We sell aerial filming equipment from a catalogue to small film crews, survey firms and technical colleges. They ask for an octocopter camera drone that carries a proper reflex camera, ready to fly.

1. Carry a reflex camera of 0.9 kg (132 mm wide, 95 mm high, lens 69 mm in diameter and 70 mm long), or another of up to 1.5 kg, on its 1/4-20 socket.
2. Keep the horizon level while the aircraft leans 25° either way, correcting at 80°/s or faster. Aim the camera from 25° up to straight down, and keep visible shake out of the picture.
3. Hover for 0.18 hours (about 11 minutes) with the 0.9 kg camera, on about 770 W, landing with 15% charge left. Use our 14.8 V, 5.5 Ah packs (54 x 152 x 37 mm, 545 g).
4. If one motor stops, land under control, even with the 1.5 kg camera.
5. Measure at most 1.5 m across the turning propellers and 500 mm high when standing. Weigh at most 8 kg at take-off with the heaviest camera.
6. Survive landings on level ground at three times its weight. On flat ground the camera must clear the floor at every aim angle.
7. Hang the camera equipment from two 12 mm rails, 155 mm between centres, so that our other mounts fit.
8. Give pilot and camera operator a radio link each, and carry our self-powered video transmitter (32 x 18 x 70 mm). The pilot must see in the air which way the nose points.
9. Work outdoors in dry weather. A bent arm must be replaceable in the field with hand tools.
10. We expect to sell 300 a year at a middle price. Cost matters, but less than bringing the camera home.

The designer's answer:

**What the brief asks of the structure**

I budget 5.9 kg with the 0.9 kg camera. Metal plates and steel bolts could bring that to 6.7 kg, an estimate still to be weighed. With the 1.5 kg camera that is 7.3 kg, or 72 N, and I size the structure for it. A landing at three times the weight then puts 215 N on the feet.

**Lift and the failed motor**

1. *Eight rotors in one plane, 45° apart.* Four arms with coaxial pairs would be more compact, but they halve the disc area, which raises the ideal hover power by up to √2. The hover time can't spare that.
2. *14 x 4.7 inch propellers on a 1,000 mm motor circle.* Neighbouring motors stand 2 x 500 x sin 22.5° = 383 mm apart, so 356 mm discs leave 27 mm. A 15 inch propeller would leave under 2 mm. The span is 1,356 mm.
3. *Direct-drive 620 KV outrunners.* I estimate 16 N per rotor at full throttle, 128 N in all, or 1.8 times 72 N. With one motor stopped, balancing lift, tilt and yaw puts 0.177 of the weight on each of the four busiest rotors: 0.177 x 72 = 12.7 N, which is within reach at 14.8 V.
4. *Two packs in parallel.* Hover takes 8 x 0.15 N m x 513 rad/s / 0.8 = 770 W. Two packs hold 163 Wh, and 85% of that lasts 10.8 minutes. One pack would give about 6 minutes, even at the lower weight. They lie on trays over the side booms, one each side, so they balance.

**A hub that holds tubes without drilling them**

5. *Booms are 22 x 0.8 mm 7075 tube, 450 long.* At 16 N, the bending moment at the outer collar's face is 16 x 368.5 = 5.9 N m. That gives 22 MPa and 1.2 mm of upward bend between there and the motor.
6. *Two slit collars per boom, 48 mm apart, between two plates 28 mm apart.* The through bolts also close the slits. The outer collar carries 16 x 420 / 48 = 140 N. A boom slides out lengthwise once its bolts are slack. A slit cup at the tip grips the boom in the same way, and the motor plate is its lid.
7. *Loaded plates are 7075 sheet.* Carbon laminate would be lighter. 7075 is about as stiff at equal thickness and can be cut by laser, so I accept the extra mass. Most lightly loaded plates are phenolic laminate.

**Levelling a camera whose roll axis runs through it**

8. *A hoop instead of a rear pivot.* A pivot must stand behind the tilting camera, about 90 mm from its centre, and would carry 1.5 x 9.81 x 0.09 = 1.3 N m on one overhung shaft. Two hoop plates, 292 mm outside and 248 inside, ride on eight flanged bearings, which support the load at front and rear. The aircraft's own yaw does the panning, which saves a third axis.
9. *Roll drive: 40-tooth pinion, sector of a 280-tooth circle, 7:1.* The 1.2 N m servo gives 8.4 N m at stall. A 1.5 kg camera 30 mm off centre asks for 0.44 N m. The servo's 750°/s becomes 107°/s unloaded and about 100°/s at that load. The pinion turns 60 x 7 = 420° over the range, so its potentiometer has three turns.
10. *Tilt drive: HTD 3M belt, 64 to 18 teeth.* The 1 N m servo gives 3.6 N m against the same 0.44 N m. Slots in tray and cheeks let the user balance the camera fore and aft, and by 3 mm in height. The video transmitter is strapped under the tray's starboard half. On its lead alone it would hang about 130 mm below the feet, where it could fall on someone or tip the aircraft from under a skid. Strapped, it adds 0.045 x 9.81 x 0.06 = 0.03 N m to either drive.
11. *Anodised hoop edges.* They are the track, so the plates are routed and not cut by laser. Stop lugs meet the outer rollers at about 31°.

**Vibration, legs and ground clearance**

12. *Four pairs of silicone bushes grip the gimbal's top plate.* Metal flanges wider than the holes keep the gimbal captive if the rubber fails. At 40 N/mm a pair, with about 1.6 kg of effective mass, the suspension resonates near 50 Hz. Hover excites it at 82 Hz, so the isolation is modest.
13. *The legs join the roll head, outside the hoop.* Each has two 1.5 mm plates, 50 mm apart, with spacers and glued webs. A hard landing puts 54 N on each plate. At the top oval the narrow inner strip then sees about 15 MPa. The lowest 40 mm is a straight toe over the skid, so it adds no lever to that load. If a skid drags with half the load, 27 N bends each plate over the 51 mm between the toe's web and the next: 27 x 51 / 2 = 690 N mm. That is 145 MPa at the 12.7 mm width, under a third of the alloy's yield.
14. *Leg length follows the lens.* The tilt axis stands 127.5 mm over the ground. The drawn lens's front corner swings at √(75² + 39.5²) = 84.8 mm, which leaves 42.7 mm. A 110 mm lens, my guess for a heavier camera, with its barrel as low as the tray's top, swings at √(115² + 46²) = 123.9 mm. That leaves 3.6 mm; on legs 40 mm shorter it would strike the ground. At full roll the tray's edge clears by about 20 mm with the tray level and 6 mm aimed 30° up; on the shorter legs it would reach 20 mm too low. With hoop and tray level, 60 mm is free under the transmitter.

**Electronics and moving leads**

15. A distribution board over the hub feeds eight 40 A speed controllers. The motors have no fuses, because a blown one would stop a rotor. The flight controller sits on gel dampers under the dome, with two receivers beside it.
16. Phase wires run inside the booms. Leads to the hoop and tray can't pass along the roll axis, since the camera is there. They go down the legs and cross each joint in a free loop held at both ends: 167 to 175 mm long at roll, 110 to 135 at tilt.
17. Green sleeves and red lights mark the two nose booms. The port skid is lit red and the starboard one green.

**Making 300 a year**

- Collars and cups: 8,400 a year together, which pays for moulds in glass-filled nylon. They need draft, and bolt holes cored from both ends.
- Hub, head, leg and motor plates: laser-cut, edges broken, anodised.
- Laminate plates and hoop: routed, so inside corners need a cutter's radius or a relief.
- Posts, axles and sleeves: turned. Blocks, hangers and rail clamps: milled.
- Sector and pinion: hobbed. Dome: thermoformed polycarbonate on a leaning skirt that releases from the tool.
- Bought: motors, balanced propellers, servos, belt, bearings, radios, controllers, rubber bushes and feet.

**Assembly and service**

1. Screw the rail hangers to the lower plate, put the hub bolts through it, and drop the booms with their collars over them.
2. Add the upper plate with board and speed controllers, then the posts.
3. Slide each motor and cup onto its boom, set it upright and pinch it.
4. Fit the battery trays and the flight deck.
5. Build the hoop round its posts, pivots and tilt drive. Hang the tray, then close the roll head and legs round it.
6. Slide in the rails and pinch them.
7. Strap the transmitter under the tray, fit the camera, centre the hoop, measure and tie each loop, and run both axes end to end.
8. Fit dome and packs, plug in and check which way each motor turns. Unplug both packs and fit the propellers. The packs are plugged in again only when the aircraft stands ready to fly.

To change a boom, remove packs and dome, unplug the phase wires and any light lead in it, slacken the bolts through its collars' slits and draw it out.

**Check against the brief**

Not yet in the model below: wider tilt, softer bushes, a stop for the antenna's hinge, and the handsets. They hold up the release, as do thrust on low packs, the costing and the buyer's answers on hover and lens length.

1. Payload: met by the drives, 0.44 N m against 8.4 and 3.6 at stall; 1/4-20 screw fitted. The 132 mm wide camera has room between cheeks 216 mm apart. Whether a given 1.5 kg camera has room in the hoop is to be tried.
2. Levelling: met, ±30° at about 100°/s. Aim: missed. 30° up to 90° down is enough with the aircraft level, but straight down is lost while the nose pitches up. Tilt must reach 50° up and 115° down to cover a 25° lean. The port cheek would strike the hoop at about 103° down, so cheek, tray sensor and hoop must be made to clear each other; whether the lead loops allow it has to be tried. Shake: about 1 / ((82/50)² - 1) = 0.6 of the hover vibration gets through, so softer bushes have to be worked out; the picture is to be tested.
3. Hover: 10.8 minutes on 770 W at 5.9 kg. At 6.7 kg, power rises to 770 x (6.7/5.9)^1.5 = 930 W and the time falls to 9 minutes. Missed, unless mass comes out; to be weighed and flown. A third pack, over the rear booms, gives at best 0.85 x 244 / 1,050 = 0.198 hours. But it draws 1,050 W, moves the centre of mass 0.545 x 158 / 7.2 = 12 mm aft, and brings the heaviest aircraft to 7.85 kg, which leaves 0.15 kg for its mounting and any error in my estimate: does the buyer want that, or 9 minutes?
4. Motor failure: enough thrust by estimate at 14.8 V. On packs down to 13.2 V it falls to about 16 x (13.2/14.8)² = 12.7 N, which leaves nothing for control with the 1.5 kg camera. Either the flight controller must call the landing at a higher voltage, or the motors must be stronger; thrust and control to be tested.
5. Size: met, 1,356 mm across and 493 mm high with the hinged antenna leaning as drawn. Upright it would reach 545 mm, so its hinge needs a stop. Mass: 7.3 kg estimated against 8; to be summed piece by piece, wiring included, and weighed.
6. Landing: leg plates have ample strength; the whole path is to be drop-tested. Camera clearance: 42.7 mm at the worst angle with the 0.9 kg camera and the hoop centred, less what the rubber feet and legs give; to be tested. A 110 mm lens would have only 3.6 mm, less the same give, also to be tested; that stays open.
7. Rails: met, 12 mm at 155.
8. Links: two 2.4 GHz receivers fitted, one for each person. The handsets aren't in the model yet and must be chosen and supplied; range is to be tested. Transmitter: met, strapped to the tray; its range from under the metal is to be tested. Heading marks: fitted; how far off they can be read is to be tested.
9. Dry use: most aluminium is anodised and the roller bearings are sealed. Heat under the dark dome in full sun isn't shown; it has to be measured, and may call for vents. Boom change: possible with hand tools; to be tried in the field.
10. Cost: not costed; parts, moulds and assembly must be priced for 300 a year before release.

Weak spot:
- A 110 mm lens aimed steeply down would clear the ground by only 3.6 mm, so it has to be tried with the camera itself. Longer legs could add only 7 mm before the aircraft stands over 500 mm, so the buyer must say how long a lens it has to carry. For landing, the flight controller levels the tray below 2 m.

design.py (build123d, millimetres) builds the pieces and their assembly, and ends with product, the parts list, where each made piece names the folder of its shop programs. Its other words: bodies: what moves as one, the first standing still; joins: how the copies of a body hold; joints: a tree, each at 0 in the pose drawn; couples: gears, screws, belts and cables; cables: drawn only; order: each copy with the way it comes from, and how far; show: about six seconds of the product at work; yearly: how many are made in a year; spec: the ratings, loads, sizes and flows of such a product; drives: what moves each axis; tools: tool points with their payload; balances: it walks, flies, swims or balances. Part 1 of 4:

FILE: design.py
"""Octocopter camera drone: eight booms on a plate hub, a dome over the electronics, a roll and tilt hoop gimbal between two legs."""
import functools
import math

from build123d import *


BOOM_Z = 361.5  # plane of the boom axes; the rubber feet stand on z = 0
THIN_PLATE, PLATE, THICK_PLATE = 1.5, 2, 3
CORNER_R = 2
TAB_PLAY, TAB_RELIEF_R = (0.2, 0.4), 1.1  # along and across a tab: room for a thick sheet and for the epoxy
M3, M3_CORE, M3_CLEAR = 3, 2.5, 3.2
LEAD_IN = 0.3

# Booms, clamps and centre plates; heights from the boom plane
BOOMS, FIRST_BOOM = 8, 22.5
BOOM_STEP = 360 / BOOMS
MOTOR_R = 500
BOOM_D, BOOM_WALL, BOOM_ROOT, BOOM_LENGTH = 22, 0.8, 74, 450
BUSH, BUSH_FLANGE = (17.5, BOOM_D - 2 * BOOM_WALL + 0.4, 9), (21.6, 1)  # keeps the wires off the edge at each end of a boom
CLAMP_H, CLAMP_SLIT, CLAMP_BOLT_Y = 14, 1.2, 14
CLAMP_WIDE, CLAMP_BAND, CLAMP_WEB, CLAMP_DRAFT, CLAMP_BORE, CLAMP_LEAD_IN = 7, 2, 2.4, 1, (3.2, 3.5), 0.6
DRAFT_SLOPE = math.tan(math.radians(CLAMP_DRAFT))
HUB_CLAMPS = (80, 128)
CUP_D, CUP_EDGE_R, CUP_BOLT_R = 50, 1.2, 20.5
CUP_WALL, CUP_SEAT, CUP_BOSS_D, CUP_BLEND_R, CUP_VENT_Y, CUP_VENT_D = 1.6, 3.5, 6.2, 1.6, 16, 7
HUB_TOP = CLAMP_H + THIN_PLATE
HUB_ARM_R, HUB_ARM_HALF, HUB_VALLEY_R = 135, 19, 122
HUB_WINDOW_R, HUB_WINDOW = 104, (32, 18)
HUB_OPENING_D = 82  # fingers reach the board's plugs through it
VENT_R, VENT_D, KEY_HOLE_D, ESC_VENT = 98, 30, 10, (40, 15)
MOTOR_RELIEF_D = 10
MOTOR_HOLES = [(9.5, 0), (-9.5, 0), (0, 12.5), (0, -12.5)]  # the 19 x 25 cross of a 35 mm outrunner
MOTOR_AIR_R, MOTOR_AIR_D = 11.5, 6.4  # four air inlets, in the motor's base and in its plate
MARKED_BOOMS, MARKER_FROM, MARKER_LENGTH, MARKER_WALL = (5, 6), 374, 100, 0.6

# Motor, adapter and propeller
MOTOR_D, MOTOR_H, MOTOR_BASE_H, MOTOR_FLOOR, MOTOR_CAP_Z = 35, 48, 13, 5, 42
MOTOR_SHAFT_D, MOTOR_TUBE_D, MOTOR_TUBE_H, MOTOR_BEARING = 5, 13, 38, (5, 11, 5)
STATOR_D, STATOR_H, STATOR_Z, STATOR_TEETH, MAGNETS, AIR_GAP, CAN_WALL = 28, 20, 16, 12, 14, 0.25, 1.3
ADAPTER_D, ADAPTER_FLANGE, ADAPTER_BOSS_D, ADAPTER_SEAT, ADAPTER_H = 23, 3, 16, 13, 36
ADAPTER_SCREW_R, ADAPTER_SCALLOP_D, ADAPTER_PILOT = 7.5, 6, 4
STUD_D, STUD_THREAD = 6, 12  # M6 propeller stud, plain where it centres the hub
PROP_R, PROP_PITCH, PROP_HUB_D, PROP_HUB_H, PROP_BORE = 178, 119, 15, 12, 6.02
PROP_ROOT, PROP_NOSE, PROP_EDGE = 18, 0.42, 0.8  # radius inside which the pitch runs out, share of the width ahead of the axis, edge thickness
BLADE = [(3.5, 11, 4.5), (10, 13, 4.5), (16, 16, 4.4), (23, 19.5, 4.1), (31, 24, 3.7), (40, 29, 3.4), (52, 33, 3.2), (66, 34, 3), (82, 33, 2.8),
         (100, 30, 2.6), (118, 26, 2.3), (135, 23, 2), (150, 19, 1.8), (163, 15, 1.6), (172, 11, 1.4), (PROP_R, 6, 1.2)]  # radius, width, thickness
PROP_ANGLES = (55, 160, 25, 62, 150, 55, 118, 145)

# Packs and electronics
PACK, PACK_EDGE, PACK_END, PACK_CAP = (54, 152, 37), 14, 10, (28, 15, 1)  # size, radii along it and round its ends, the window at each end
PACK_X, PACK_CLAMP_R, PACK_TRAY, PACK_TRAY_R = 158, 170, (48, 168), 16
PACK_PAD, PAD_R, PAD_HOLE_D, PACK_WINDOW, PACK_WINDOW_PITCH = (36, 132, 4), 4, 4, (32, 18), 30
STRAP_Y, STRAP_WIDE, STRAP_T = 22, 20, 1.2
ESC, ESC_R, TIE_WIDE, TIE_T = (50, 24, 10), 93, 3.6, 1
BOARD_HALF, BOARD_T, BOARD_LIFT, BOARD_HOLE_D, BOARD_SCREW_R = 58, 2, 6, 26, 54
BOARD_Z = HUB_TOP + BOARD_LIFT
XT90, XT90_PITCH, XT90_SHELL, XT90_BODY, XT90_NOSE = (20.8, 10.2, 1), 10.9, 25, 22, 10.5  # width, height and wall of the pack plugs
XT30, XT30_PITCH, XT30_SHELL, XT30_BODY, XT30_NOSE, XT30_HOLE = (10.2, 5.2, 0.8), 5, 11, 6, 6, 1.8  # the speed controllers' plugs
POLES = {"minus": -1, "plus": 1}  # the side of an XT plug, along its y, on which each pole lies
INLET_R, INLET_TIE_R, INLET_VALLEYS = 121, 108, (0, 2)  # mouths of the pack sockets, on the upper plate's rim
INLET_PAD_X, INLET_PAD_Y, INLET_HOLE = 4.5, {"minus": 52.5, "plus": 43}, 4.8  # their leads' holes in the board
OUTLET_R, LIGHT_SOCKET_R, LIGHT_SOCKET_BOOMS = 30, 20, (4, 5, 6, 7)  # sockets under the board
FRONT_SOCKET_Y, REGULATOR_SOCKET_X, LINK_SOCKET_X = -53, (9.5, 0), -13  # sockets at its front edge
POST_D, POST_TAP, POST_DRILL = 6, 10, 12
DECK, DECK_R, DECK_POST, DECK_SLOT = (148, 112), 12, 30, (48, 18)
DECK_TOP = HUB_TOP + DECK_POST + PLATE
FLIGHT_PLATE, DAMPERS = (76, 104), (64, 68)
MOUNT_D, MOUNT_H, MOUNT_STUD = 8, 8, 6  # rubber mounts
FLIGHT_TOP = DECK_TOP + MOUNT_H + PLATE
CONTROLLER, CONTROLLER_Y, INERTIAL, INERTIAL_Y = (51, 40, 16), 31, (40, 31, 26), -28
RECEIVER, REGULATOR, RADIO_X, RADIO_Y = (20, 34, 11), (18, 34, 8), 56, 23
GROUND_D, GROUND_T, GROUND_POST_X, PUCK_D, PUCK_H = 70, 1, 44, 50, 9
ANTENNA_X, ANTENNA_HOLE, ANTENNA_LEAN, ANTENNA_LENGTH = 98, 6.5, 57, 122  # SMA bulkhead
DOME_Z, DOME_H, DOME_WALL, DOME_LEAN = 57, 73, 1, 13  # the rim, the height inside, and the skirt's lean from upright
DOME_SKIRT, DOME_STEPS, DOME_STEP = 10, 3, (1, 5)  # each step's ledge and height
DOME_POST_D, DOME_POST, DOME_POST_TAPER, DOME_SCREW_Z, DOME_HOLE_D = 8, 50, 6, 5, 3.5

# Rails and suspension
RAIL_D, RAIL_WALL, RAIL_LENGTH, RAIL_X, RAIL_DROP = 12, 1, 220, 77.5, 30  # the 12 mm rails, 155 apart, that camera mounts hang from
HANGER_Y, HANGER_T, HANGER_R, HANGER_BORE, HANGER_HALF, HANGER_FOOT, HANGER_SCREW_X = 70, 6, 11, 16, 16, 11, 12
HANGER_H, HANGER_TAP = RAIL_DROP - HUB_TOP, (7.5, 9)
COLLAR_Y, COLLAR_T, COLLAR_R, COLLAR_FOOT, COLLAR_EAR, COLLAR_SCREW_X, COLLAR_SLIT, COLLAR_CORNER_R = 56, 8, 9, (14, 13), (17, 14), 12, 2.2, 2.3
ISOLATOR_D, ISOLATOR_H, ISOLATOR_NECK_D, ISOLATOR_SQUEEZE, ISOLATOR_FLANGE = 15, 7, 9, 0.3, 1
ISOLATOR_GAP = ISOLATOR_H + ISOLATOR_FLANGE

# Roll head and hoop; heights from the roll axis, angles from the top toward port
ROLL_DROP = 224
HEAD_TOP = ROLL_DROP - RAIL_DROP - COLLAR_FOOT[1] - ISOLATOR_GAP - THICK_PLATE
LEG_GAP = 50
HEAD_Y = LEG_GAP / 2 + THIN_PLATE  # inner faces of the head plates
HEAD_FACE = HEAD_Y + THIN_PLATE
HEAD_OUTLINE, HEAD_ARCH = [(113, HEAD_TOP), (113, 152), (100, 126), (73, 100.5)], 109  # the arch hides the inner rollers and carries on the hoop's round window
HEAD_WINDOWS = [(56, 121, 16), (90, 150, 12)]  # x, z, diameter
TOP_ARM, TOP_ROOT_R, TOP_WINDOW = 17, 14, (134, 46)
BAR, BAR_SCREW_Y = 10, 12
HOOP_IN, HOOP_OUT, HOOP_GAP, HOOP_END = 124, 146, 35, -34
HOOP_POST_R, HOOP_POSTS, SECTOR_POSTS = 132, (-65, 45), (-45, -15, 15)
HOOP_SLOT_WIDE, HOOP_SLOTS = 13, [(-82, -68), (-62, -49), (-41, -19), (-11, 11), (19, 41)]
HOOP_HOLES = [(128, 56, 18), (134, 68, 14), (135, 80, 12)]  # radius, angle, diameter
HOOP_TRACK, HOOP_LUG_ANGLE, HOOP_LUG_R = 40, 65, 6
LOBE_BLEND_R, LOBE_TIP, LOBE_BACK, LOBE_TIP_R = 32, (76, 0), (104, 30), 4  # the crescent that carries the tilt servo
BEARING, BEARING_FLANGE = (6, 13, 5), (15, 1.1)  # F686, as rollers and as tilt pivots
ROLLER_PLAY, TRACK_PLAY, ROLLER_AXLE_D = 0.1, 0.03, 8
ROLLER_SEAT, ROLLER_LEAD_D = BEARING[0] + 0.005, BEARING[0] - 0.1  # a k5 journal, and the free end that leads to it
ROLLER_AXLES = [(r + out * (BEARING[1] / 2 + TRACK_PLAY), side * angle) for r, out, angle in ((HOOP_IN, -1, 9), (HOOP_OUT, 1, 30)) for side in (-1, 1)]
ROLLER_Y = HOOP_GAP / 2 - ROLLER_PLAY - BEARING_FLANGE[1]  # the flanges run between the hoop plates, so the posts set their play and the sheet's thickness doesn't
MODULE, PRESSURE_ANGLE, BACKLASH = 1, 20, 0.1
SECTOR_TEETH, SECTOR_ARC, SECTOR_IN, SECTOR_T = 280, (-54, 22.5), 126, 8
PINION_TEETH, PINION_ANGLE, PINION_FACE, PINION_HUB_D, PINION_NOSE, PINION_LENGTH = 40, -15, 7, 12, 2.2, 33
PINION_WEB, PINION_SET_Z = 2.6, 28
PINION_R = MODULE * (SECTOR_TEETH + PINION_TEETH) / 2
ROLL_RANGE = 30

# Standard servo with a 25-tooth spline, and the potentiometers
SERVO, SERVO_AXIS, SERVO_UP, SERVO_EARS, SERVO_EAR_T, SERVO_HOLES = (40.4, 20, 36.7), 10.1, 10, 54.5, 2.5, (49.5, 10)
SERVO_COLLAR, SPLINE_D, SPLINE_ROOT_D, SPLINE_TEETH, SPLINE_H, SPLINE_PLAY, SPLINE_FIT = 11.6, 5.9, 5.3, 25, 3.8, 0.2, 0.05
LOW_SERVO_H = 25.4  # the low-profile case of the tilt servo
SERVO_MID = SERVO_AXIS - SERVO[0] / 2
ROLL_POT_D, ROLL_POT_H, ROLL_POT_BUSH, ROLL_POT_SHAFT, MESH_TRAVEL = 22, 19, (9, 8), (6, 25), 0.3
TILT_POT_D, TILT_POT_H, TILT_POT_EAR = 16, 9, 12

# Tilt; heights from the tilt axis, but the servo plate's from the roll axis
TILT_DROP, TILT_NOW, TILT_UP, TILT_DOWN = 10, 20, 30, 90
BLOCK_X, BLOCK, BLOCK_SCREW_Z = 125, (HOOP_GAP, 24, 12), 8
PIVOT_SEAT = BEARING[1] - 0.01
CHEEK_X, CHEEK_R, CHEEK_TRAVEL = 108, 14, 3
AXLE_FLANGE, AXLE_D, AXLE_SCREW_R, AXLE_END, AXLE_FLAT = (24, 3), 8, 8, (4, 14), 1.5
AXLE_SHOULDER = BLOCK_X - BEARING_FLANGE[1] - CHEEK_X - 0.1
BELT_PITCH, BELT_WIDE, BELT_TEETH, BELT_LAND, BELT_BACK, BELT_TOOTH_H, BELT_TOOTH_R = 3, 9, 75, 0.38, 0.85, 1.17, 0.85  # HTD 3M
GROOVE_D, GROOVE_DEEP, GROOVE_TIP_R = 1.8, 1.28, 0.3  # HTD 3M
PULLEY_TEETH, DRIVER_TEETH, PULLEY_T, PULLEY_WINDOW_R, PULLEY_WINDOW_D, BELT_CENTRES = 64, 18, 11, 19.5, 12, 45.6
PULLEY_HUB_R, PULLEY_RIM_R, PULLEY_WEB = 12, 27, 3
SERVO_PLATE_X, SERVO_PLATE_Z, SERVO_TABS, SERVO_TAB, BELT_TRAVEL = 96, (16, 81), (35, 57), 10, 1
TRAY_DROP, TRAY_Y, TRAY_WIDE, TRAY_T, TRAY_LIP, TRAY_BEND_R, TRAY_RELIEF = 46, 20, 64, 1.6, 14, 1.6, 4
TRAY_SCREW_Y, TRAY_SCREW_DROP, TRAY_SLOT, TRAY_WINDOWS_X, TRAY_WINDOW_D = 18, 9.5, (30, 6.6), (-76, -44, 44, 76), 22
CAMERA_PAD, PAD_SLOT, CAMERA, LENS_AT, LENS_D, LENS_LENGTH = (60, 44, 1.5), (30, 8), (132, 56, 73), (6, 37), 68, 70
CAMERA_SET_BACK = 5  # in the tray's slot
BAYONET = [(0, -6), (27, -6), (27, -4), (25, -4), (25, 0)]  # the lens's lugs behind the camera's mount ring
SENSOR, SENSOR_X = (28, 20, 7), 84
CAMERA_SCREW_LENGTH = TRAY_T + CAMERA_PAD[2] + 4.5  # 1/4-20, standing 4.5 out of the pad as ISO 1222 asks
TRANSMITTER, TRANSMITTER_X, TRANSMITTER_STRAP, LEAD_D = (32, 18, 70), -60, (12, 1), 2.5  # the box, its place under the tray, its strap's width and thickness, and its lead

# Legs and skids; heights from the roll axis
SKID_X, SKID_Z, SKID_D, SKID_WALL, SKID_LENGTH, SKID_CAP = 189, -130, 8, 1.5, 370, (10.5, 24, 3)
LEG_TOE, LEG_KNEE_R, TOE_RIB = 40, 30, 30  # the straight toe below a leg's arcs, the blend above it, and its rib's height over the skid
FOOT_D, RUBBER_FOOT_D, RUBBER_FOOT_LENGTH = 13, 15, 8  # it stands on the feet, and the skids' caps keep it from tipping
LEG_OUTER = [(SKID_X + 6.2, SKID_Z + LEG_TOE - 2), (201, 50), (120, HEAD_TOP)]  # three points of each edge
LEG_INNER = [(SKID_X - FOOT_D / 2, SKID_Z + LEG_TOE), (160, 40), (68, 143)]
LEG_HOLES = [(189, 10, 20, 18, 98), (180, 46, 28, 18, 108), (157, 87, 32, 23, 122), (126, 121, 44, 29, 128)]  # x, z, length, width, slope
LEG_BOLTS, LEG_SPACERS = [(104, 159), (94, 134)], [(192, -54), (186, 26), (170, 67), (154, 110)]
LEG_RIBS, RIB_WIDE, RIB_TAB = [(0.27, 16), (0.55, 8), (0.68, 8)], 34, 8  # share of the way up the outer edge, and inset from it
STRIP, STRIP_FROM, STRIP_TURN, STRIP_LEDS = (110, 6, 1), 47, 155, 7
LEG_TIES, LEG_TIE_INSET, LEG_TIE_WIDE, LIGHT_LEAD_D = (0.16, 0.43, 0.615, 0.8), 5, 2.5, 2  # shares of the way up the outer edge
LEG_TIE_T, LEG_TIE_HEAD = 0.55, (4.5, 4.5, 4)

# Service loops of the gimbal's leads, and the ties at their ends
LOOP_TIE_SHARE, LOOP_TIE_WEB, LOOP_LEAD_INSET = 0.475, 13, 9  # round the web outside the leg's second oval
HOOP_TIE_WEB, HOOP_TIE_ANGLE, SENSOR_TIE_ANGLE, SHUTTER_TIE_ANGLE = 5.5, HOOP_HOLES[-1][1], 101, 71  # all below the lugs, where no roller runs
LEAD_PITCH, ROLL_LOOP_R, TILT_LOOP_R = 2.8, 27, 22  # two leads side by side, and the bends of the loops

# Ties that keep the potentiometers' leads out of the gears and the belt
CORES_D, HEAD_LEAD_X, HEAD_TIE_Y = 3.5, 71, 5  # room for three cores, and their place on the top plate's starboard end
TIED_POSTS, POST_TIE_Y = {"Hoop post-1": HOOP_POSTS[0], "Sector post-2": SECTOR_POSTS[1], "Hoop post-2": HOOP_POSTS[1]}, -8

ON_FLOOR = (Align.CENTER, Align.CENTER, Align.MIN)
HANGING = (Align.CENTER, Align.CENTER, Align.MAX)


def polar(r, angle):
    return r * math.cos(math.radians(angle)), r * math.sin(math.radians(angle))


def on_hoop(r, angle):
    return polar(r, 90 - angle)


def boom_angle(k):
    return FIRST_BOOM + k * BOOM_STEP


def corners(sketch):
    """The vertices at which the edges of a sketch meet at an angle."""
    found = []
    for vertex in sketch.vertices():
        ways = [edge.tangent_at(end) for edge in sketch.edges() for end in (0, 1) if (edge.position_at(end) - Vector(vertex)).length < 1e-4]
        if len(ways) == 2 and abs(ways[0].dot(ways[1])) < 0.995:
            found.append(vertex)
    return found


def turned(profile):
    """A section of (radius, z) points, ready to revolve about z."""
    with BuildSketch(Plane.XZ) as section:
        with BuildLine():
            Polyline(*profile, close=True)
        make_face()
    return section.sketch


def tapped(plane, thread, drilled):
    """Cuts a blind M3 hole from the plane, against its normal."""
    with Locations(plane):
        Cylinder(M3 / 2, thread, align=HANGING, mode=Mode.SUBTRACT)
        Cylinder(M3_CORE / 2, drilled, align=HANGING, mode=Mode.SUBTRACT)


def gear_outline(teeth, numbers):
    """The edges of the involute teeth with these numbers, from gap to gap; tooth 0 lies on +x."""
    pitch_r = MODULE * teeth / 2
    base_r, root_r, tip_r = pitch_r * math.cos(math.radians(PRESSURE_ANGLE)), pitch_r - 1.25 * MODULE, pitch_r + MODULE
    involute = lambda r: math.tan(math.acos(min(base_r / r, 1))) - math.acos(min(base_r / r, 1))
    half = lambda r: math.degrees((math.pi * MODULE - 2 * BACKLASH) / 4 / pitch_r + involute(pitch_r) - involute(r))
    edges, step = [], 360 / teeth
    for n in numbers:
        up, down = ([polar(r, n * step + side * half(r)) for r in (root_r, pitch_r, tip_r)] for side in (-1, 1))
        edges += [Edge.make_three_point_arc(*up), Edge.make_three_point_arc(up[2], polar(tip_r, n * step), down[2]), Edge.make_three_point_arc(*down[::-1]),
                  Edge.make_three_point_arc(down[0], polar(root_r, (n + 0.5) * step), polar(root_r, (n + 1) * step - half(root_r)))]
    return edges


def mortise(tab, thickness, relief_r):
    """The slot for a tab that lies along x, with a relief across each corner."""
    long, wide, inset = tab + TAB_PLAY[0], thickness + TAB_PLAY[1], 1.3 * relief_r
    with BuildSketch() as slot:
        Rectangle(long, wide)
        with GridLocations(long - inset, wide - inset, 2, 2):
            Circle(relief_r)
    return slot.sketch


# ---------------------------------------------------------------- hub and booms

def hub_bolts(k):
    """Where the four bolts of a boom's hub clamps stand, the inner two first."""
    return [tuple(Vector(r, side * CLAMP_BOLT_Y).rotate(Axis.Z, boom_angle(k)))[:2] for r in HUB_CLAMPS for side in (-1, 1)]


def centre_outline():
    with BuildSketch() as star:
        with BuildLine():
            for k in range(BOOMS):
                arm = [Vector(HUB_ARM_R, side * HUB_ARM_HALF).rotate(Axis.Z, boom_angle(k)) for side in (-1, 1)]
                Line(*arm)
                ThreePointArc(arm[1], polar(HUB_VALLEY_R, boom_angle(k + 0.5)), arm[0].rotate(Axis.Z, BOOM_STEP))
        make_face()
        fillet(star.vertices(), 2 * CORNER_R)
        with Locations([spot for k in range(BOOMS) for spot in hub_bolts(k)]):
            Circle(M3_CLEAR / 2, mode=Mode.SUBTRACT)
        with PolarLocations(HUB_WINDOW_R, BOOMS, FIRST_BOOM):
            SlotOverall(*HUB_WINDOW, mode=Mode.SUBTRACT)
        Circle(HUB_OPENING_D / 2, mode=Mode.SUBTRACT)
    return star.sketch


def make_lower_centre_plate():
    with BuildPart() as plate:
        extrude(centre_outline(), THIN_PLATE)
        with PolarLocations(VENT_R, 4):
            Hole(VENT_D / 2)
        with PolarLocations(BOARD_SCREW_R, 4, FIRST_BOOM):  # a key reaches the board's screws
            Hole(KEY_HOLE_D / 2)
        with GridLocations(2 * RAIL_X, 2 * HANGER_Y, 2, 2), GridLocations(2 * HANGER_SCREW_X, 0, 2, 1):
            Hole(M3_CLEAR / 2)
    return plate.part


def make_upper_centre_plate():
    ties = [(ESC_R, k) for k in range(BOOMS)] + [(INLET_TIE_R, k) for k in INLET_VALLEYS]
    with BuildPart() as plate:
        extrude(centre_outline(), THIN_PLATE)
        with PolarLocations(BOARD_SCREW_R, 4, FIRST_BOOM):
            Hole(M3_CLEAR / 2)
        with BuildSketch():  # slots for the ties round the speed controllers and the pack sockets
            with Locations([Rot(0, 0, boom_angle(k + 0.5)) * Pos(r, 0) for r, k in ties]), GridLocations(0, ESC[1] + 2.4, 1, 2):
                SlotOverall(TIE_WIDE + 3, 2.4)
            with Locations([Rot(0, 0, boom_angle(k + 0.5)) * Pos(ESC_R, 0) for k in range(BOOMS) if k not in INLET_VALLEYS]):  # air for the speed controllers
                SlotOverall(*ESC_VENT)
        extrude(amount=THIN_PLATE, mode=Mode.SUBTRACT)
    return plate.part


def tube(d, wall, length, lead_in=0.0):
    with BuildPart() as piece:
        with BuildSketch(Plane.YZ):
            Circle(d / 2)
            Circle(d / 2 - wall, mode=Mode.SUBTRACT)
        extrude(amount=length)
        if lead_in:
            chamfer(piece.edges().filter_by(GeomType.CIRCLE).group_by(SortBy.RADIUS)[-1], lead_in)
    return piece.part


def make_boom():
    return tube(BOOM_D, BOOM_WALL, BOOM_LENGTH, LEAD_IN)


def make_boom_bush():
    """Its flange bears on z = 0, and its shank is pushed into the tube below."""
    bore, r, length, rim, flange = BUSH[0] / 2, BUSH[1] / 2, BUSH[2], BUSH_FLANGE[0] / 2, BUSH_FLANGE[1]
    with BuildPart() as bush:
        revolve(turned([(bore, flange - length), (r - 0.7, flange - length), (r, flange - length + 2), (r, 0), (rim, 0), (rim, flange), (bore + 0.8, flange), (bore, 0)]), Axis.Z)
    return bush.part


def bolt_way():
    """The hole for a bolt through a clamp or a cup; it is cored from both ends, and narrowest in the middle."""
    waist, mouth = (d / 2 for d in CLAMP_BORE)
    with BuildPart() as way:
        revolve(turned([(0, -CLAMP_H), (mouth, -CLAMP_H), (waist, 0), (mouth, CLAMP_H), (0, CLAMP_H)]), Axis.Z)
    return way.part


def make_boom_clamp():
    """A collar round the x axis: a band, a web and two bolt bosses. The boss on +y is slit, and its through bolt draws the band tight on the boom."""
    bore, rim, half = BOOM_D / 2, BOOM_D / 2 + CLAMP_BAND, CLAMP_WIDE / 2
    with BuildPart() as clamp:
        with BuildSketch():
            Polygon((-half, 0), (half, 0), (half, rim - half * DRAFT_SLOPE), (0, rim), (-half, rim - half * DRAFT_SLOPE), align=None)
        revolve(axis=Axis.X)
        with BuildSketch():
            with GridLocations(0, 2 * CLAMP_BOLT_Y, 1, 2):
                Circle(half)
        extrude(amount=CLAMP_H, both=True)
        Box(CLAMP_WEB, 2 * CLAMP_BOLT_Y, 3 * CLAMP_H)
        Box(2 * CLAMP_WIDE, 4 * CLAMP_BOLT_Y, 2 * CLAMP_H, mode=Mode.INTERSECT)
        with BuildSketch():
            Polygon((-half, 0), (half, 0), (half, bore + CLAMP_LEAD_IN), (half - CLAMP_LEAD_IN, bore), (CLAMP_LEAD_IN - half, bore), (-half, bore + CLAMP_LEAD_IN), align=None)
        revolve(axis=Axis.X, mode=Mode.SUBTRACT)
        with Locations((0, CLAMP_BOLT_Y)):
            Box(2 * CLAMP_WIDE, 2 * CLAMP_WIDE, CLAMP_SLIT, mode=Mode.SUBTRACT)
        with GridLocations(0, 2 * CLAMP_BOLT_Y, 1, 2):
            add(bolt_way(), mode=Mode.SUBTRACT)
    return clamp.part


CUP_BOLTS = [polar(CUP_BOLT_R, 45 + 90 * n) for n in range(4)]


def cup_body():
    with BuildPart() as body:
        Cone(CUP_D / 2 - 2 * CLAMP_H * DRAFT_SLOPE, CUP_D / 2, 2 * CLAMP_H)
        fillet(body.edges().sort_by(Axis.Z)[0], CUP_EDGE_R)
    return body.part


def cup_room():
    """The cup's hollow. It leaves four bolt bosses on the wall, and a thicker seat where the boom passes."""
    with BuildPart() as room:
        with BuildSketch(Plane.XY.offset(CLAMP_H)) as mouth:
            Circle(CUP_D / 2 - CUP_WALL)
            Rectangle(CUP_D - 2 * CUP_SEAT, CUP_D, mode=Mode.INTERSECT)
            with PolarLocations(CUP_D / 2, 4, 45):
                SlotCenterToCenter(CUP_D - 2 * CUP_BOLT_R, CUP_BOSS_D, mode=Mode.SUBTRACT)
            fillet(corners(mouth), CUP_BLEND_R)
        extrude(amount=CUP_WALL - 2 * CLAMP_H, taper=CLAMP_DRAFT)
        fillet(room.edges().group_by(Axis.Z)[0], CUP_WALL / 2)
    return room.part


def cup_slit():
    """It opens toward +y with the mould's draft."""
    with BuildPart() as slit:
        with BuildSketch(Plane.YZ):
            Polygon(*[(y, side * (CLAMP_SLIT / 2 + (y - BOOM_D / 2) * DRAFT_SLOPE)) for y, side in ((0, -1), (CUP_D, -1), (CUP_D, 1), (0, 1))], align=None)
        extrude(amount=0.6 * CUP_D, both=True)
    return slit.part


def make_motor_cup():
    """A closed round mount that the boom passes along x. Its +y side is slit, and the two bolts on that side pinch it on the boom; all four hold the motor plate."""
    with BuildPart() as cup:
        add(cup_body())
        add(cup_room(), mode=Mode.SUBTRACT)
        Cylinder(BOOM_D / 2, 2 * CUP_D, rotation=(0, 90, 0), mode=Mode.SUBTRACT)
        add(cup_slit(), mode=Mode.SUBTRACT)
        with Locations(CUP_BOLTS):
            add(bolt_way(), mode=Mode.SUBTRACT)
        with GridLocations(0, 2 * CUP_VENT_Y, 1, 2):  # they feed the motor's air inlets and drain the cup
            Hole(CUP_VENT_D / 2)
    return cup.part


def make_motor_plate():
    """The cup's lid."""
    with BuildPart() as plate:
        Cylinder(CUP_D / 2, THIN_PLATE, align=ON_FLOOR)
        Hole(MOTOR_RELIEF_D / 2)
        with PolarLocations(MOTOR_AIR_R, 4, 45):
            Hole(MOTOR_AIR_D / 2)
        with Locations(MOTOR_HOLES + CUP_BOLTS):
            Hole(M3_CLEAR / 2)
    return plate.part


def make_boom_marker():
    return tube(BOOM_D + 2 * MARKER_WALL, MARKER_WALL, MARKER_LENGTH)


def light_strip(host_d, length, wide):
    """A flexible strip along x, stuck on top of a tube of that diameter."""
    with BuildPart() as strip:
        with Locations((length / 2, 0, host_d / 2 + STRIP[2])):
            Box(length, wide, host_d / 4, align=HANGING)
            with GridLocations(length / STRIP_LEDS, 0, STRIP_LEDS, 1):
                Box(5, 5, 1.6, align=ON_FLOOR)
        Cylinder(host_d / 2, 3 * length, rotation=(0, 90, 0), mode=Mode.SUBTRACT)
    return strip.part


def make_boom_light():
    return light_strip(BOOM_D + 2 * MARKER_WALL, MARKER_LENGTH - 10, 10)


# ---------------------------------------------------------------- motor, adapter, propeller

def make_motor_base():
    r, bore = MOTOR_D / 2, MOTOR_BEARING[1] / 2
    with BuildPart() as base:
        revolve(turned([(bore, 0), (r - 2, 0), (r, 3), (r, MOTOR_BASE_H), (r - 1.2, MOTOR_BASE_H), (r - 1.2, MOTOR_FLOOR), (MOTOR_TUBE_D / 2, MOTOR_FLOOR),
                        (MOTOR_TUBE_D / 2, MOTOR_TUBE_H), (bore, MOTOR_TUBE_H), (bore, MOTOR_TUBE_H - MOTOR_BEARING[2]), (bore - 1, MOTOR_TUBE_H - MOTOR_BEARING[2]),
                        (bore - 1, 2 + MOTOR_BEARING[2]), (bore, 2 + MOTOR_BEARING[2])]), Axis.Z)
        with Locations(MOTOR_HOLES):
            Hole(M3 / 2)
        with PolarLocations(MOTOR_AIR_R, 4, 45):
            Hole(MOTOR_AIR_D / 2)
        with Locations((r - 1.5, 0, MOTOR_FLOOR + 0.5)):  # outlet of the phase wires
            Box(4, 12, 5)
    return base.part


def make_motor_stator():
    """Twelve hammer-head teeth, each with its coil."""
    with BuildPart() as stator:
        with BuildSketch(Plane.XY.offset(STATOR_Z)):
            Circle(STATOR_D / 2)
            Circle(STATOR_D / 2 - 1, mode=Mode.SUBTRACT)
            with PolarLocations(STATOR_D / 2, STATOR_TEETH, 180 / STATOR_TEETH):
                Rectangle(4, 1.6, mode=Mode.SUBTRACT)
            Circle(MOTOR_TUBE_D / 2 + 2.2)
            Circle(MOTOR_TUBE_D / 2, mode=Mode.SUBTRACT)
        extrude(amount=STATOR_H)
        with Locations((0, 0, STATOR_Z + STATOR_H / 2)), PolarLocations(10.8, STATOR_TEETH):
            Box(4.8, 4, STATOR_H + 6)
    return stator.part


def make_motor_can():
    """The steel flux ring with its magnets."""
    inner = MOTOR_D / 2 - CAN_WALL
    with BuildPart() as can:
        with BuildSketch(Plane.XY.offset(MOTOR_BASE_H + 0.5)):
            Circle(MOTOR_D / 2)
            Circle(inner, mode=Mode.SUBTRACT)
        extrude(amount=MOTOR_CAP_Z - MOTOR_BASE_H - 0.5)
        with Locations((0, 0, STATOR_Z)), PolarLocations(STATOR_D / 2 + AIR_GAP, MAGNETS):
            Box(2.2, 5, STATOR_H, align=(Align.MIN, Align.CENTER, Align.MIN))
    return can.part


def make_motor_cap():
    r = MOTOR_D / 2
    with BuildPart() as cap:
        revolve(turned([(MOTOR_SHAFT_D / 2, MOTOR_TUBE_H + 0.1), (3.4, MOTOR_TUBE_H + 0.1), (4.5, MOTOR_CAP_Z), (r, MOTOR_CAP_Z), (r, MOTOR_CAP_Z + 2.5),
                        (ADAPTER_D / 2 + 0.5, MOTOR_H), (MOTOR_SHAFT_D / 2, MOTOR_H)]), Axis.Z)
        with PolarLocations(ADAPTER_SCREW_R, 3):
            Hole(M3 / 2)
        with PolarLocations(13.8, 6, 30):  # air outlets
            Hole(2.2)
    return cap.part


def make_motor_shaft():
    r = MOTOR_SHAFT_D / 2
    with BuildPart() as shaft:
        revolve(turned([(0, 0.2), (r, 0.2), (r, 1.25), (2, 1.25), (2, 2), (r, 2), (r, MOTOR_H + 2.5), (r - 0.5, MOTOR_H + 3), (0, MOTOR_H + 3)]), Axis.Z)
    return shaft.part


def make_motor_circlip():
    with BuildPart() as clip:
        with BuildSketch(Plane.XY.offset(1.27)):
            Circle(3.6)
            Circle(2, mode=Mode.SUBTRACT)
            with Locations((3, 0)):
                Rectangle(4, 3, mode=Mode.SUBTRACT)
        extrude(amount=0.7)
    return clip.part


def ring(bore, outside, width, flange=None):
    """A ring on z = 0; a flange (diameter, thickness) lies at the bottom."""
    with BuildPart() as piece:
        Cylinder(outside / 2, width, align=ON_FLOOR)
        if flange:
            Cylinder(flange[0] / 2, flange[1], align=ON_FLOOR)
        Hole(bore / 2)
    return piece.part


def make_motor_bearing():
    return ring(MOTOR_BEARING[0] + 0.02, *MOTOR_BEARING[1:])


ADAPTER_PROFILE = [(ADAPTER_D / 2, 0), (ADAPTER_D / 2, ADAPTER_FLANGE), (ADAPTER_BOSS_D / 2, ADAPTER_FLANGE), (ADAPTER_BOSS_D / 2, ADAPTER_SEAT),
                   (STUD_D / 2, ADAPTER_SEAT), (STUD_D / 2, ADAPTER_H - 0.7), (STUD_D / 2 - 0.7, ADAPTER_H)]


def make_propeller_adapter():
    pilot = MOTOR_SHAFT_D / 2 + 0.025
    with BuildPart() as adapter:
        revolve(turned([(0, ADAPTER_PILOT), (pilot, ADAPTER_PILOT), (pilot, 0), *ADAPTER_PROFILE, (0, ADAPTER_H)]), Axis.Z)
        with PolarLocations(ADAPTER_SCREW_R, 3):
            Hole(M3_CLEAR / 2)
            with Locations((0, 0, ADAPTER_FLANGE)):
                Cylinder(ADAPTER_SCALLOP_D / 2, ADAPTER_H, align=ON_FLOOR, mode=Mode.SUBTRACT)
    return adapter.part


def blade_slope(x):
    """Rise of the blade across its width: constant pitch, easing to nothing at the hub."""
    return PROP_PITCH / (2 * math.pi) * x / (x * x + PROP_ROOT**2)


def blade_section(x, width, thickness, hand):
    """A flat-bottomed aerofoil; hand 1 leads with +y."""
    spot = lambda along, rise: Vector(x, hand * width * (PROP_NOSE - along), width * (PROP_NOSE - along) * blade_slope(x) - PROP_EDGE / 2 + rise)
    stations = [(0, 0), (0.1, 0.62), (0.3, 1), (0.55, 0.85), (0.8, 0.45), (1, 0)]
    back = [spot(along, PROP_EDGE + share * (thickness - PROP_EDGE)) for along, share in stations]
    return Wire([Edge.make_spline(back, parameters=[along for along, _ in stations]), Edge.make_line(back[-1], spot(1, 0)),
                 Edge.make_line(spot(1, 0), spot(0, 0)), Edge.make_line(spot(0, 0), back[0])])


def propeller(hand):
    blade = Solid.make_loft([blade_section(*row, hand) for row in BLADE])
    with BuildPart() as prop:
        Cylinder(PROP_HUB_D / 2, PROP_HUB_H)
        with PolarLocations(0, 2):
            add(blade)
        Hole(PROP_BORE / 2)
    return prop.part


def make_anticlockwise_propeller():
    return propeller(1)


def make_clockwise_propeller():
    return propeller(-1)


# ---------------------------------------------------------------- packs and electronics

PACK_BOLTS = [tuple(Vector(PACK_CLAMP_R, side * CLAMP_BOLT_Y).rotate(Axis.Z, FIRST_BOOM))[:2] for side in (-1, 1)]
PAD_HOLES = [(PACK_BOLTS[0][0] - PACK_X, side * PACK_BOLTS[0][1]) for side in (-1, 1)]  # for the key, over the two bolts that the pad covers


def make_battery_tray():
    with BuildPart() as tray:
        with BuildSketch():
            RectangleRounded(*PACK_TRAY, PACK_TRAY_R)
            with GridLocations(0, PACK_WINDOW_PITCH, 1, 3):
                SlotOverall(*PACK_WINDOW, mode=Mode.SUBTRACT)
            with Locations([(x - PACK_X, side * y) for x, y in PACK_BOLTS for side in (-1, 1)]):
                Circle(M3_CLEAR / 2, mode=Mode.SUBTRACT)
        extrude(amount=PLATE)
    return tray.part


def case(size, edge=1.5):
    """A sleeved or moulded box on z = 0."""
    with BuildPart() as box:
        Box(*size, align=ON_FLOOR)
        fillet(box.edges(), edge)
    return box.part


def make_battery_pad():
    with BuildPart() as pad:
        with BuildSketch():
            RectangleRounded(*PACK_PAD[:2], PAD_R)
            with Locations(PAD_HOLES):
                Circle(PAD_HOLE_D / 2, mode=Mode.SUBTRACT)
        extrude(amount=PACK_PAD[2])
    return pad.part


def make_battery():
    """A padded, shrink-wrapped pack with rounded edges and ends; the sleeve leaves a window at each end."""
    wide, long, high = PACK
    with BuildPart() as pack:
        with BuildSketch(Plane.XZ):
            with Locations((0, high / 2)):
                RectangleRounded(wide, high, PACK_EDGE)
        extrude(amount=long / 2, both=True)
        fillet(pack.edges().filter_by(Plane.XZ), PACK_END)
        with BuildSketch(*[Plane.XZ.offset(side * long / 2) for side in (-1, 1)]):
            with Locations((0, high / 2)):
                RectangleRounded(*PACK_CAP[:2], PACK_EDGE - PACK_END)
        extrude(amount=PACK_CAP[2], both=True, mode=Mode.SUBTRACT)
    return pack.part


def band(wide, high, thickness, width, top_r, buckle, foot=None):
    """A closed band along y round a bundle that stands on z = 0, with its buckle on top. A foot (width, and the heights between which the band widens) is a narrower thing under the bundle."""
    side = [(foot[0] / 2, 0), (foot[0] / 2, foot[1]), (wide / 2, foot[2])] if foot else [(wide / 2, 0)]
    with BuildPart() as loop:
        with BuildSketch(Plane.XZ) as section:
            Polygon(*side, (wide / 2, high), (-wide / 2, high), *[(-x, z) for x, z in side[::-1]], align=None)
            if top_r:
                fillet(section.vertices().group_by(Axis.Y)[-1], top_r)
            inside = section.sketch_local
            offset(amount=thickness)
            add(inside, mode=Mode.SUBTRACT)
        extrude(amount=width / 2, both=True)
        with Locations((0, 0, high + thickness / 2)):
            Box(*buckle, align=ON_FLOOR)
    return loop.part


def make_battery_strap():
    seat = PLATE + PACK_PAD[2]
    return band(PACK[0], seat + PACK[2], STRAP_T, STRAP_WIDE, PACK_EDGE, (14, STRAP_WIDE + 4, 2.5), (PACK_TRAY[0], PLATE, seat + PACK_END))


def make_speed_controller():
    return case(ESC)


def make_cable_tie():
    return band(ESC[1], ESC[2] + THIN_PLATE, TIE_T, TIE_WIDE, 0, (6, 6, 4.5))


def make_socket_tie():
    """Round a pack socket, the upper plate and the speed controller below it."""
    return band(ESC[1], ESC[2] + THIN_PLATE + XT90[1], TIE_T, TIE_WIDE, 0, (6, 6, 4.5), (XT90[0], XT90[1] - 3, XT90[1]))


def outlet_pad(k, pole):
    return tuple(Vector(OUTLET_R, POLES[pole] * XT30_PITCH / 2).rotate(Axis.Z, boom_angle(k + 0.5)))[:2]


def inlet_pad(side, pole):
    return side * INLET_PAD_X, INLET_PAD_Y[pole]


def board_corners():
    return [polar(BOARD_HALF / math.cos(math.pi / BOOMS), boom_angle(k)) for k in range(BOOMS)]


def make_distribution_board():
    with BuildPart() as board:
        with BuildSketch():
            Polygon(*board_corners(), align=None)
            Circle(BOARD_HOLE_D / 2, mode=Mode.SUBTRACT)
            with PolarLocations(BOARD_SCREW_R, 4, FIRST_BOOM):
                Circle(M3_CLEAR / 2, mode=Mode.SUBTRACT)
            with Locations([outlet_pad(k, pole) for k in range(BOOMS) for pole in POLES]):
                Circle(XT30_HOLE / 2, mode=Mode.SUBTRACT)
            with Locations([inlet_pad(side, pole) for side in (-1, 1) for pole in POLES]):
                Circle(INLET_HOLE / 2, mode=Mode.SUBTRACT)
        extrude(amount=BOARD_T)
    return board.part


def keyed(wide, high, inset=0.0):
    """The section of an XT plug across x: two cut corners on its minus side let it in one way only."""
    with BuildSketch(Plane.YZ) as section:
        Rectangle(wide - 2 * inset, high - 2 * inset)
        chamfer([v for v in section.vertices() if v.X * POLES["minus"] > 0], high / 4 - inset / 2)
    return section.sketch


def xt_male(size, length, nose):
    """The half with the shrouded pins; its mouth lies on x = 0."""
    with BuildPart() as shell:
        extrude(keyed(*size[:2]), -length)
        extrude(keyed(*size), -nose - 0.5, mode=Mode.SUBTRACT)
    return shell.part


def xt_female(size, length, nose):
    """The live half; its nose enters the other from x = 0."""
    with BuildPart() as body:
        extrude(keyed(*size[:2]), length)
        extrude(keyed(*size), -nose)
    return body.part


def make_battery_socket():
    return xt_male(XT90, XT90_SHELL, XT90_NOSE)


def make_battery_plug():
    return xt_female(XT90, XT90_BODY, XT90_NOSE)


def make_motor_socket():
    return xt_female(XT30, XT30_BODY, XT30_NOSE)


def make_motor_plug():
    return xt_male(XT30, XT30_SHELL, XT30_NOSE)


def post(length):
    """A round spacer, tapped M3 at both ends."""
    r = POST_D / 2
    with BuildPart() as spacer:
        revolve(turned([(0, 0), (r - LEAD_IN, 0), (r, LEAD_IN), (r, length - LEAD_IN), (r - LEAD_IN, length), (0, length)]), Axis.Z)
        for plane in (Plane.XY.offset(length), -Plane.XY):
            tapped(plane, POST_TAP, min(POST_DRILL, length / 2))
    return spacer.part


def make_deck_post():
    return post(DECK_POST)


def make_long_spacer():
    return post(LEG_GAP)


DOME_SLOPE = math.tan(math.radians(DOME_LEAN))
DOME_POST_TIP_D = DOME_POST_D - 2 * DOME_POST_TAPER * DOME_SLOPE
DOME_SEAT_Z = DOME_Z + DOME_SCREW_Z - HUB_TOP
DOME_SEAT = Pos(DOME_POST_TIP_D / 2 + (DOME_POST - DOME_SEAT_Z) * DOME_SLOPE, 0, DOME_SEAT_Z) * Rot(0, 90 - DOME_LEAN, 0)  # where the screw enters a post


def make_dome_post():
    """Its top tapers as the dome's skirt leans."""
    r = DOME_POST_D / 2
    with BuildPart() as pillar:
        revolve(turned([(0, 0), (r - LEAD_IN, 0), (r, LEAD_IN), (r, DOME_POST - DOME_POST_TAPER), (DOME_POST_TIP_D / 2, DOME_POST), (0, DOME_POST)]), Axis.Z)
        tapped(-Plane.XY, POST_TAP, POST_DRILL)
        with Locations(DOME_SEAT):
            Hole(M3 / 2)
    return pillar.part


DECK_POSTS = [hub_bolts(k)[i] for k, i in ((0, 1), (3, 0), (4, 1), (7, 0))]
DOME_POSTS = [hub_bolts(k)[i] for k, i in ((1, 0), (2, 1), (5, 0), (6, 1))]
DOME_SEATS = [Plane((x, y, HUB_TOP - DOME_Z), x_dir=(x, y, 0)).location * DOME_SEAT for x, y in DOME_POSTS]

DOME_R = math.hypot(*DOME_POSTS[0]) + DOME_SEAT.position.X + DOME_SCREW_Z * DOME_SLOPE  # inside the rim


def make_deck():
    with BuildPart() as deck:
        with BuildSketch() as outline:
            RectangleRounded(*DECK, DECK_R)
            with Locations((ANTENNA_X / 2, 0)):
                SlotCenterToCenter(ANTENNA_X, 16)
            fillet(corners(outline), 2 * CORNER_R)
            SlotOverall(*DECK_SLOT, mode=Mode.SUBTRACT)
            with GridLocations(0, 2 * CONTROLLER_Y, 1, 2):
                SlotOverall(DECK_SLOT[0], 28, mode=Mode.SUBTRACT)
        extrude(amount=PLATE)
        with Locations(*DECK_POSTS, (-GROUND_POST_X, 0), (GROUND_POST_X, 0), *GridLocations(*DAMPERS, 2, 2).local_locations):
            Hole(M3_CLEAR / 2)
        with Locations((ANTENNA_X, 0)):
            Hole(ANTENNA_HOLE / 2)
    return deck.part


def make_flight_plate():
    with BuildPart() as plate:
        with BuildSketch():
            RectangleRounded(*FLIGHT_PLATE, 6)
            SlotOverall(*DECK_SLOT, mode=Mode.SUBTRACT)
            with GridLocations(*DAMPERS, 2, 2):
                Circle(M3_CLEAR / 2, mode=Mode.SUBTRACT)
        extrude(amount=PLATE)
    return plate.part


def make_ground_plane():
    with BuildPart() as plane:
        with BuildSketch() as outline:
            Circle(GROUND_D / 2)
            SlotCenterToCenter(2 * GROUND_POST_X, 12)
            fillet(corners(outline), 2 * CORNER_R)
            with GridLocations(2 * GROUND_POST_X, 0, 2, 1):
                Circle(M3_CLEAR / 2 + 0.1, mode=Mode.SUBTRACT)
        extrude(amount=GROUND_T)
    return plane.part


def make_flight_damper():
    with BuildPart() as mount:
        Cylinder(MOUNT_D / 2, MOUNT_H, align=ON_FLOOR)
        with Locations((0, 0, MOUNT_H / 2)):
            Cylinder(M3 / 2, MOUNT_H + 2 * MOUNT_STUD)
    return mount.part


def make_flight_controller():
    with BuildPart() as unit:
        add(case(CONTROLLER))
        with Locations((0, 0, CONTROLLER[2])), GridLocations(6, 0, 7, 1):  # cooling grooves
            Box(2, CONTROLLER[1] - 12, 1.6, mode=Mode.SUBTRACT)
    return unit.part


def make_position_puck():
    with BuildPart() as puck:
        Cylinder(PUCK_D / 2, PUCK_H, align=ON_FLOOR)
        fillet(puck.edges().sort_by(Axis.Z)[-1], 5)
    return puck.part


def make_antenna():
    """A hinged whip on an SMA bulkhead, whose flange bears on z = 0."""
    with BuildPart() as whip:
        revolve(turned([(0, -8), (3.175, -8), (3.175, 0), (4.5, 0), (4.5, 8), (3, 9), (3, 14), (0, 14)]), Axis.Z)
        with Locations((0, 0, 14)):
            Sphere(4)
        with Locations(Location((0, 0, 14), (0, ANTENNA_LEAN, 0))):
            Cone(2.5, 2, 0.65 * ANTENNA_LENGTH, align=ON_FLOOR)
            Cylinder(0.6, ANTENNA_LENGTH, align=ON_FLOOR)
    return whip.part


def dome_body(wall=0.0, below=0.0):
    """The dome's inside, or its outside with a wall: a cap of a sphere with three fine steps, on a short skirt that carries on its slope."""
    waist, rise = DOME_R - DOME_SKIRT * DOME_SLOPE, DOME_H - DOME_SKIRT
    sphere = (waist**2 + rise**2) / (2 * rise)
    crown = lambda z: math.sqrt((sphere + wall) ** 2 - (z - DOME_H + sphere) ** 2)
    skirt = lambda z: DOME_R + wall * math.hypot(1, DOME_SLOPE) - z * DOME_SLOPE
    ledge, pitch = DOME_STEP
    first = DOME_SKIRT + wall / 2
    points = [(0, -below), (skirt(-below), -below), (skirt(first), first)]
    for n in range(1, DOME_STEPS + 1):
        r, z = points[-1]
        points += [(r - ledge, z + ledge / 2), (crown(first + n * pitch), first + n * pitch)]
    middle = (points[-1][1] + DOME_H) / 2
    with BuildPart() as body:
        with BuildSketch(Plane.XZ):
            with BuildLine():
                Polyline((0, DOME_H + wall), *points)
                ThreePointArc(points[-1], (crown(middle), middle), (0, DOME_H + wall))
            make_face()
        revolve(axis=Axis.Z)
    return body.part


def make_dome():
    with BuildPart() as dome:
        add(dome_body(DOME_WALL))
        add(dome_body(below=1), mode=Mode.SUBTRACT)
        with Locations(DOME_SEATS):
            Cylinder(DOME_HOLE_D / 2, 4 * DOME_WALL, mode=Mode.SUBTRACT)
    return dome.part


# ---------------------------------------------------------------- rails and roll head

def make_rail():
    return tube(RAIL_D, RAIL_WALL, RAIL_LENGTH, LEAD_IN)


def make_rail_hanger():
    knee = (HANGER_HALF, HANGER_H - HANGER_FOOT)
    flank = [polar(HANGER_R, math.degrees(math.atan2(*knee[::-1]) - math.acos(HANGER_R / math.hypot(*knee)))), knee, (HANGER_HALF, HANGER_H)]  # tangent to the eye
    with BuildPart() as hanger:
        with BuildSketch() as outline:
            with BuildLine():
                Polyline(*flank, *[(-x, y) for x, y in flank[::-1]])
                ThreePointArc((-flank[0][0], flank[0][1]), (0, -HANGER_R), flank[0])
            make_face()
            fillet([v for v in corners(outline) if v.Y < HANGER_H - 1], 2 * CORNER_R)
        extrude(amount=HANGER_T)
        Hole(HANGER_BORE / 2)
        for side in (-1, 1):
            tapped(Plane((side * HANGER_SCREW_X, HANGER_H, HANGER_T / 2), z_dir=(0, 1, 0)), *HANGER_TAP)
    return hanger.part


def grommet(bore, hole, panel, lip):
    """It fills a hole in a panel that lies on z = 0."""
    r, seat, rim = bore / 2, hole / 2, hole / 2 + lip
    with BuildPart() as piece:
        revolve(turned([(r, -2), (seat - 0.3, -2), (rim, -0.5), (rim, 0), (seat, 0), (seat, panel), (rim, panel), (rim, panel + 0.5), (seat - 0.3, panel + 2), (r, panel + 2)]), Axis.Z)
    return piece.part


def make_rail_grommet():
    return grommet(RAIL_D - 0.3, HANGER_BORE, HANGER_T, 1.2)


def collar_outline():
    with BuildSketch() as outline:
        Circle(COLLAR_R)
        Rectangle(*COLLAR_EAR, align=(Align.MIN, Align.CENTER))
        Rectangle(*COLLAR_FOOT, align=(Align.CENTER, Align.MAX))
        fillet(corners(outline), COLLAR_CORNER_R)
    return outline.sketch


def make_rail_clamp():
    """A slit collar; a screw from below draws its ears shut, and the isolator's through bolt enters its foot."""
    with BuildPart() as collar:
        with BuildSketch():
            add(collar_outline())
            Rectangle(2 * COLLAR_EAR[0], COLLAR_SLIT, align=(Align.MIN, Align.CENTER), mode=Mode.SUBTRACT)
        extrude(amount=COLLAR_T)
        Hole(RAIL_D / 2)
        with Locations(Plane((COLLAR_SCREW_X, 0, COLLAR_T / 2), z_dir=(0, 1, 0))):
            Cylinder(M3 / 2, COLLAR_EAR[1], align=ON_FLOOR, mode=Mode.SUBTRACT)
            Cylinder(M3_CLEAR / 2, COLLAR_EAR[1], align=HANGING, mode=Mode.SUBTRACT)
        with Locations(Plane((0, 0, COLLAR_T / 2), z_dir=(0, -1, 0))):
            Cylinder(M3 / 2, COLLAR_FOOT[1], align=ON_FLOOR, mode=Mode.SUBTRACT)
    return collar.part


def make_gimbal_isolator():
    """One of a pair that grips the top plate: the lower one is squeezed in flight, the upper one on the ground. Its shoulder lies on z = 0."""
    bore, neck, r, top = POST_D / 2 - 0.1, ISOLATOR_NECK_D / 2, ISOLATOR_D / 2, ISOLATOR_H + ISOLATOR_SQUEEZE
    with BuildPart() as isolator:
        revolve(turned([(bore, 0.1 - THICK_PLATE / 2), (neck - LEAD_IN, 0.1 - THICK_PLATE / 2), (neck, 0.1 + LEAD_IN - THICK_PLATE / 2), (neck, 0), (r, 0), (r, top - 1), (r - 1, top), (bore, top)]), Axis.Z)
    return isolator.part


BUSH_PROFILE = [(ISOLATOR_D / 2, ISOLATOR_GAP), (ISOLATOR_D / 2, ISOLATOR_H), (POST_D / 2, ISOLATOR_H), (POST_D / 2, LEAD_IN - THICK_PLATE / 2), (POST_D / 2 - LEAD_IN, -THICK_PLATE / 2)]


def make_isolator_bush():
    """Two meet in the top plate's hole, and the bolt is tightened on them. Their flanges are wider than the hole, so the gimbal is captive even without the rubber."""
    with BuildPart() as bush:
        revolve(turned([(M3_CLEAR / 2, ISOLATOR_GAP), *BUSH_PROFILE, (M3_CLEAR / 2, -THICK_PLATE / 2)]), Axis.Z)
    return bush.part


def make_gimbal_top_plate():
    """A frame on the head plates, with an arm to each isolator."""
    with BuildPart() as plate:
        with BuildSketch() as outline:
            Rectangle(2 * RAIL_X, 2 * HEAD_FACE)
            with GridLocations(2 * RAIL_X, 0, 2, 1):
                SlotCenterToCenter(2 * COLLAR_Y, TOP_ARM, rotation=90)
            fillet(corners(outline), TOP_ROOT_R)
            RectangleRounded(*TOP_WINDOW, TOP_ROOT_R, mode=Mode.SUBTRACT)
        extrude(amount=THICK_PLATE)
        with GridLocations(2 * RAIL_X, 2 * COLLAR_Y, 2, 2):
            Hole(ISOLATOR_NECK_D / 2)
        with GridLocations(2 * RAIL_X, 2 * BAR_SCREW_Y, 2, 2):
            Hole(M3_CLEAR / 2)
    return plate.part


def make_head_tie():
    """Through the top plate's window, round a head bar, the plate's end and the lead that lies on it; the middle of the bar's underside is the origin."""
    window, lead, end, face = RAIL_X - TOP_WINDOW[0] / 2, RAIL_X - HEAD_LEAD_X, -TOP_ARM / 2, BAR + THICK_PLATE
    with BuildPart() as tie:
        with BuildSketch(Plane.XZ) as section:
            Polygon((-BAR / 2, 0), (BAR / 2, 0), (window, BAR), (window, face), *[(lead + side * CORES_D / 2, face + CORES_D) for side in (1, -1)], (end, face), (end, BAR), align=None)
            inside = section.sketch_local
            offset(amount=LEG_TIE_T)
            add(inside, mode=Mode.SUBTRACT)
        extrude(amount=LEG_TIE_WIDE / 2, both=True)
        with Locations((lead, 0, face + CORES_D + LEG_TIE_T / 2)):
            Box(*LEG_TIE_HEAD, align=ON_FLOOR)
    return tie.part


def make_head_bar():
    with BuildPart() as bar:
        Box(BAR, LEG_GAP, BAR)
        for side in (-1, 1):
            tapped(Plane((0, side * LEG_GAP / 2, 0), z_dir=(0, side, 0)), 8, 10)
        with GridLocations(0, 2 * BAR_SCREW_Y, 1, 2):
            Hole(M3 / 2)
    return bar.part


PINION_AT = on_hoop(PINION_R, PINION_ANGLE)
BAR_AT = (RAIL_X, HEAD_TOP - BAR / 2)


def servo_seat(travel=0.0):
    """The window and ear holes of a servo whose output lies at the origin and whose long end points to -x."""
    with BuildSketch() as seat:
        with Locations((SERVO_MID, 0)):
            RectangleRounded(SERVO[0] + 0.6 + travel, SERVO[1] + 0.6, 1.1)
            with GridLocations(*SERVO_HOLES, 2, 2):
                SlotOverall(M3_CLEAR + travel, M3_CLEAR) if travel else Circle(M3_CLEAR / 2)
    return seat.sketch


def make_head_plate():
    """The rear one carries the servo in its window; the front one, turned round, the potentiometer in its hole."""
    with BuildPart() as plate:
        with BuildSketch() as outline:
            with BuildLine():
                Polyline(*HEAD_OUTLINE[::-1], *[(-x, z) for x, z in HEAD_OUTLINE])
                ThreePointArc((-HEAD_OUTLINE[-1][0], HEAD_OUTLINE[-1][1]), (0, HEAD_ARCH), HEAD_OUTLINE[-1])
            make_face()
            fillet(outline.vertices(), 2 * CORNER_R)
            with Locations(Location(PINION_AT, 180)):
                add(servo_seat(), mode=Mode.SUBTRACT)
            with Locations((-PINION_AT[0], PINION_AT[1])):  # servo and potentiometer shift in their holes to set the mesh
                Circle(ROLL_POT_BUSH[0] / 2 + MESH_TRAVEL, mode=Mode.SUBTRACT)
            with Locations([on_hoop(*axle) for axle in ROLLER_AXLES[:2]] + [(side * x, z) for side in (-1, 1) for x, z in (BAR_AT, *LEG_BOLTS)]):
                Circle(M3_CLEAR / 2, mode=Mode.SUBTRACT)
            with Locations([Location(on_hoop(r, angle), 90 - angle) for r, angle in ROLLER_AXLES[2:]]):  # the outer rollers are set against the track
                SlotOverall(M3_CLEAR + 1, M3_CLEAR, mode=Mode.SUBTRACT)
            for x, z, d in HEAD_WINDOWS:
                with Locations((-x, z), (x, z)):
                    Circle(d / 2, mode=Mode.SUBTRACT)
        extrude(amount=THIN_PLATE)
    return plate.part


def make_roller():
    return ring(*BEARING, BEARING_FLANGE)


ROLLER_AXLE_PROFILE = [(ROLLER_AXLE_D / 2, ROLLER_Y - LEAD_IN), (ROLLER_AXLE_D / 2 - LEAD_IN, ROLLER_Y), (ROLLER_SEAT / 2, ROLLER_Y), (ROLLER_SEAT / 2, ROLLER_Y + BEARING[2]),
                       (ROLLER_LEAD_D / 2, ROLLER_Y + BEARING[2] + 0.5), (ROLLER_LEAD_D / 2, HEAD_Y - LEAD_IN), (ROLLER_LEAD_D / 2 - LEAD_IN, HEAD_Y)]
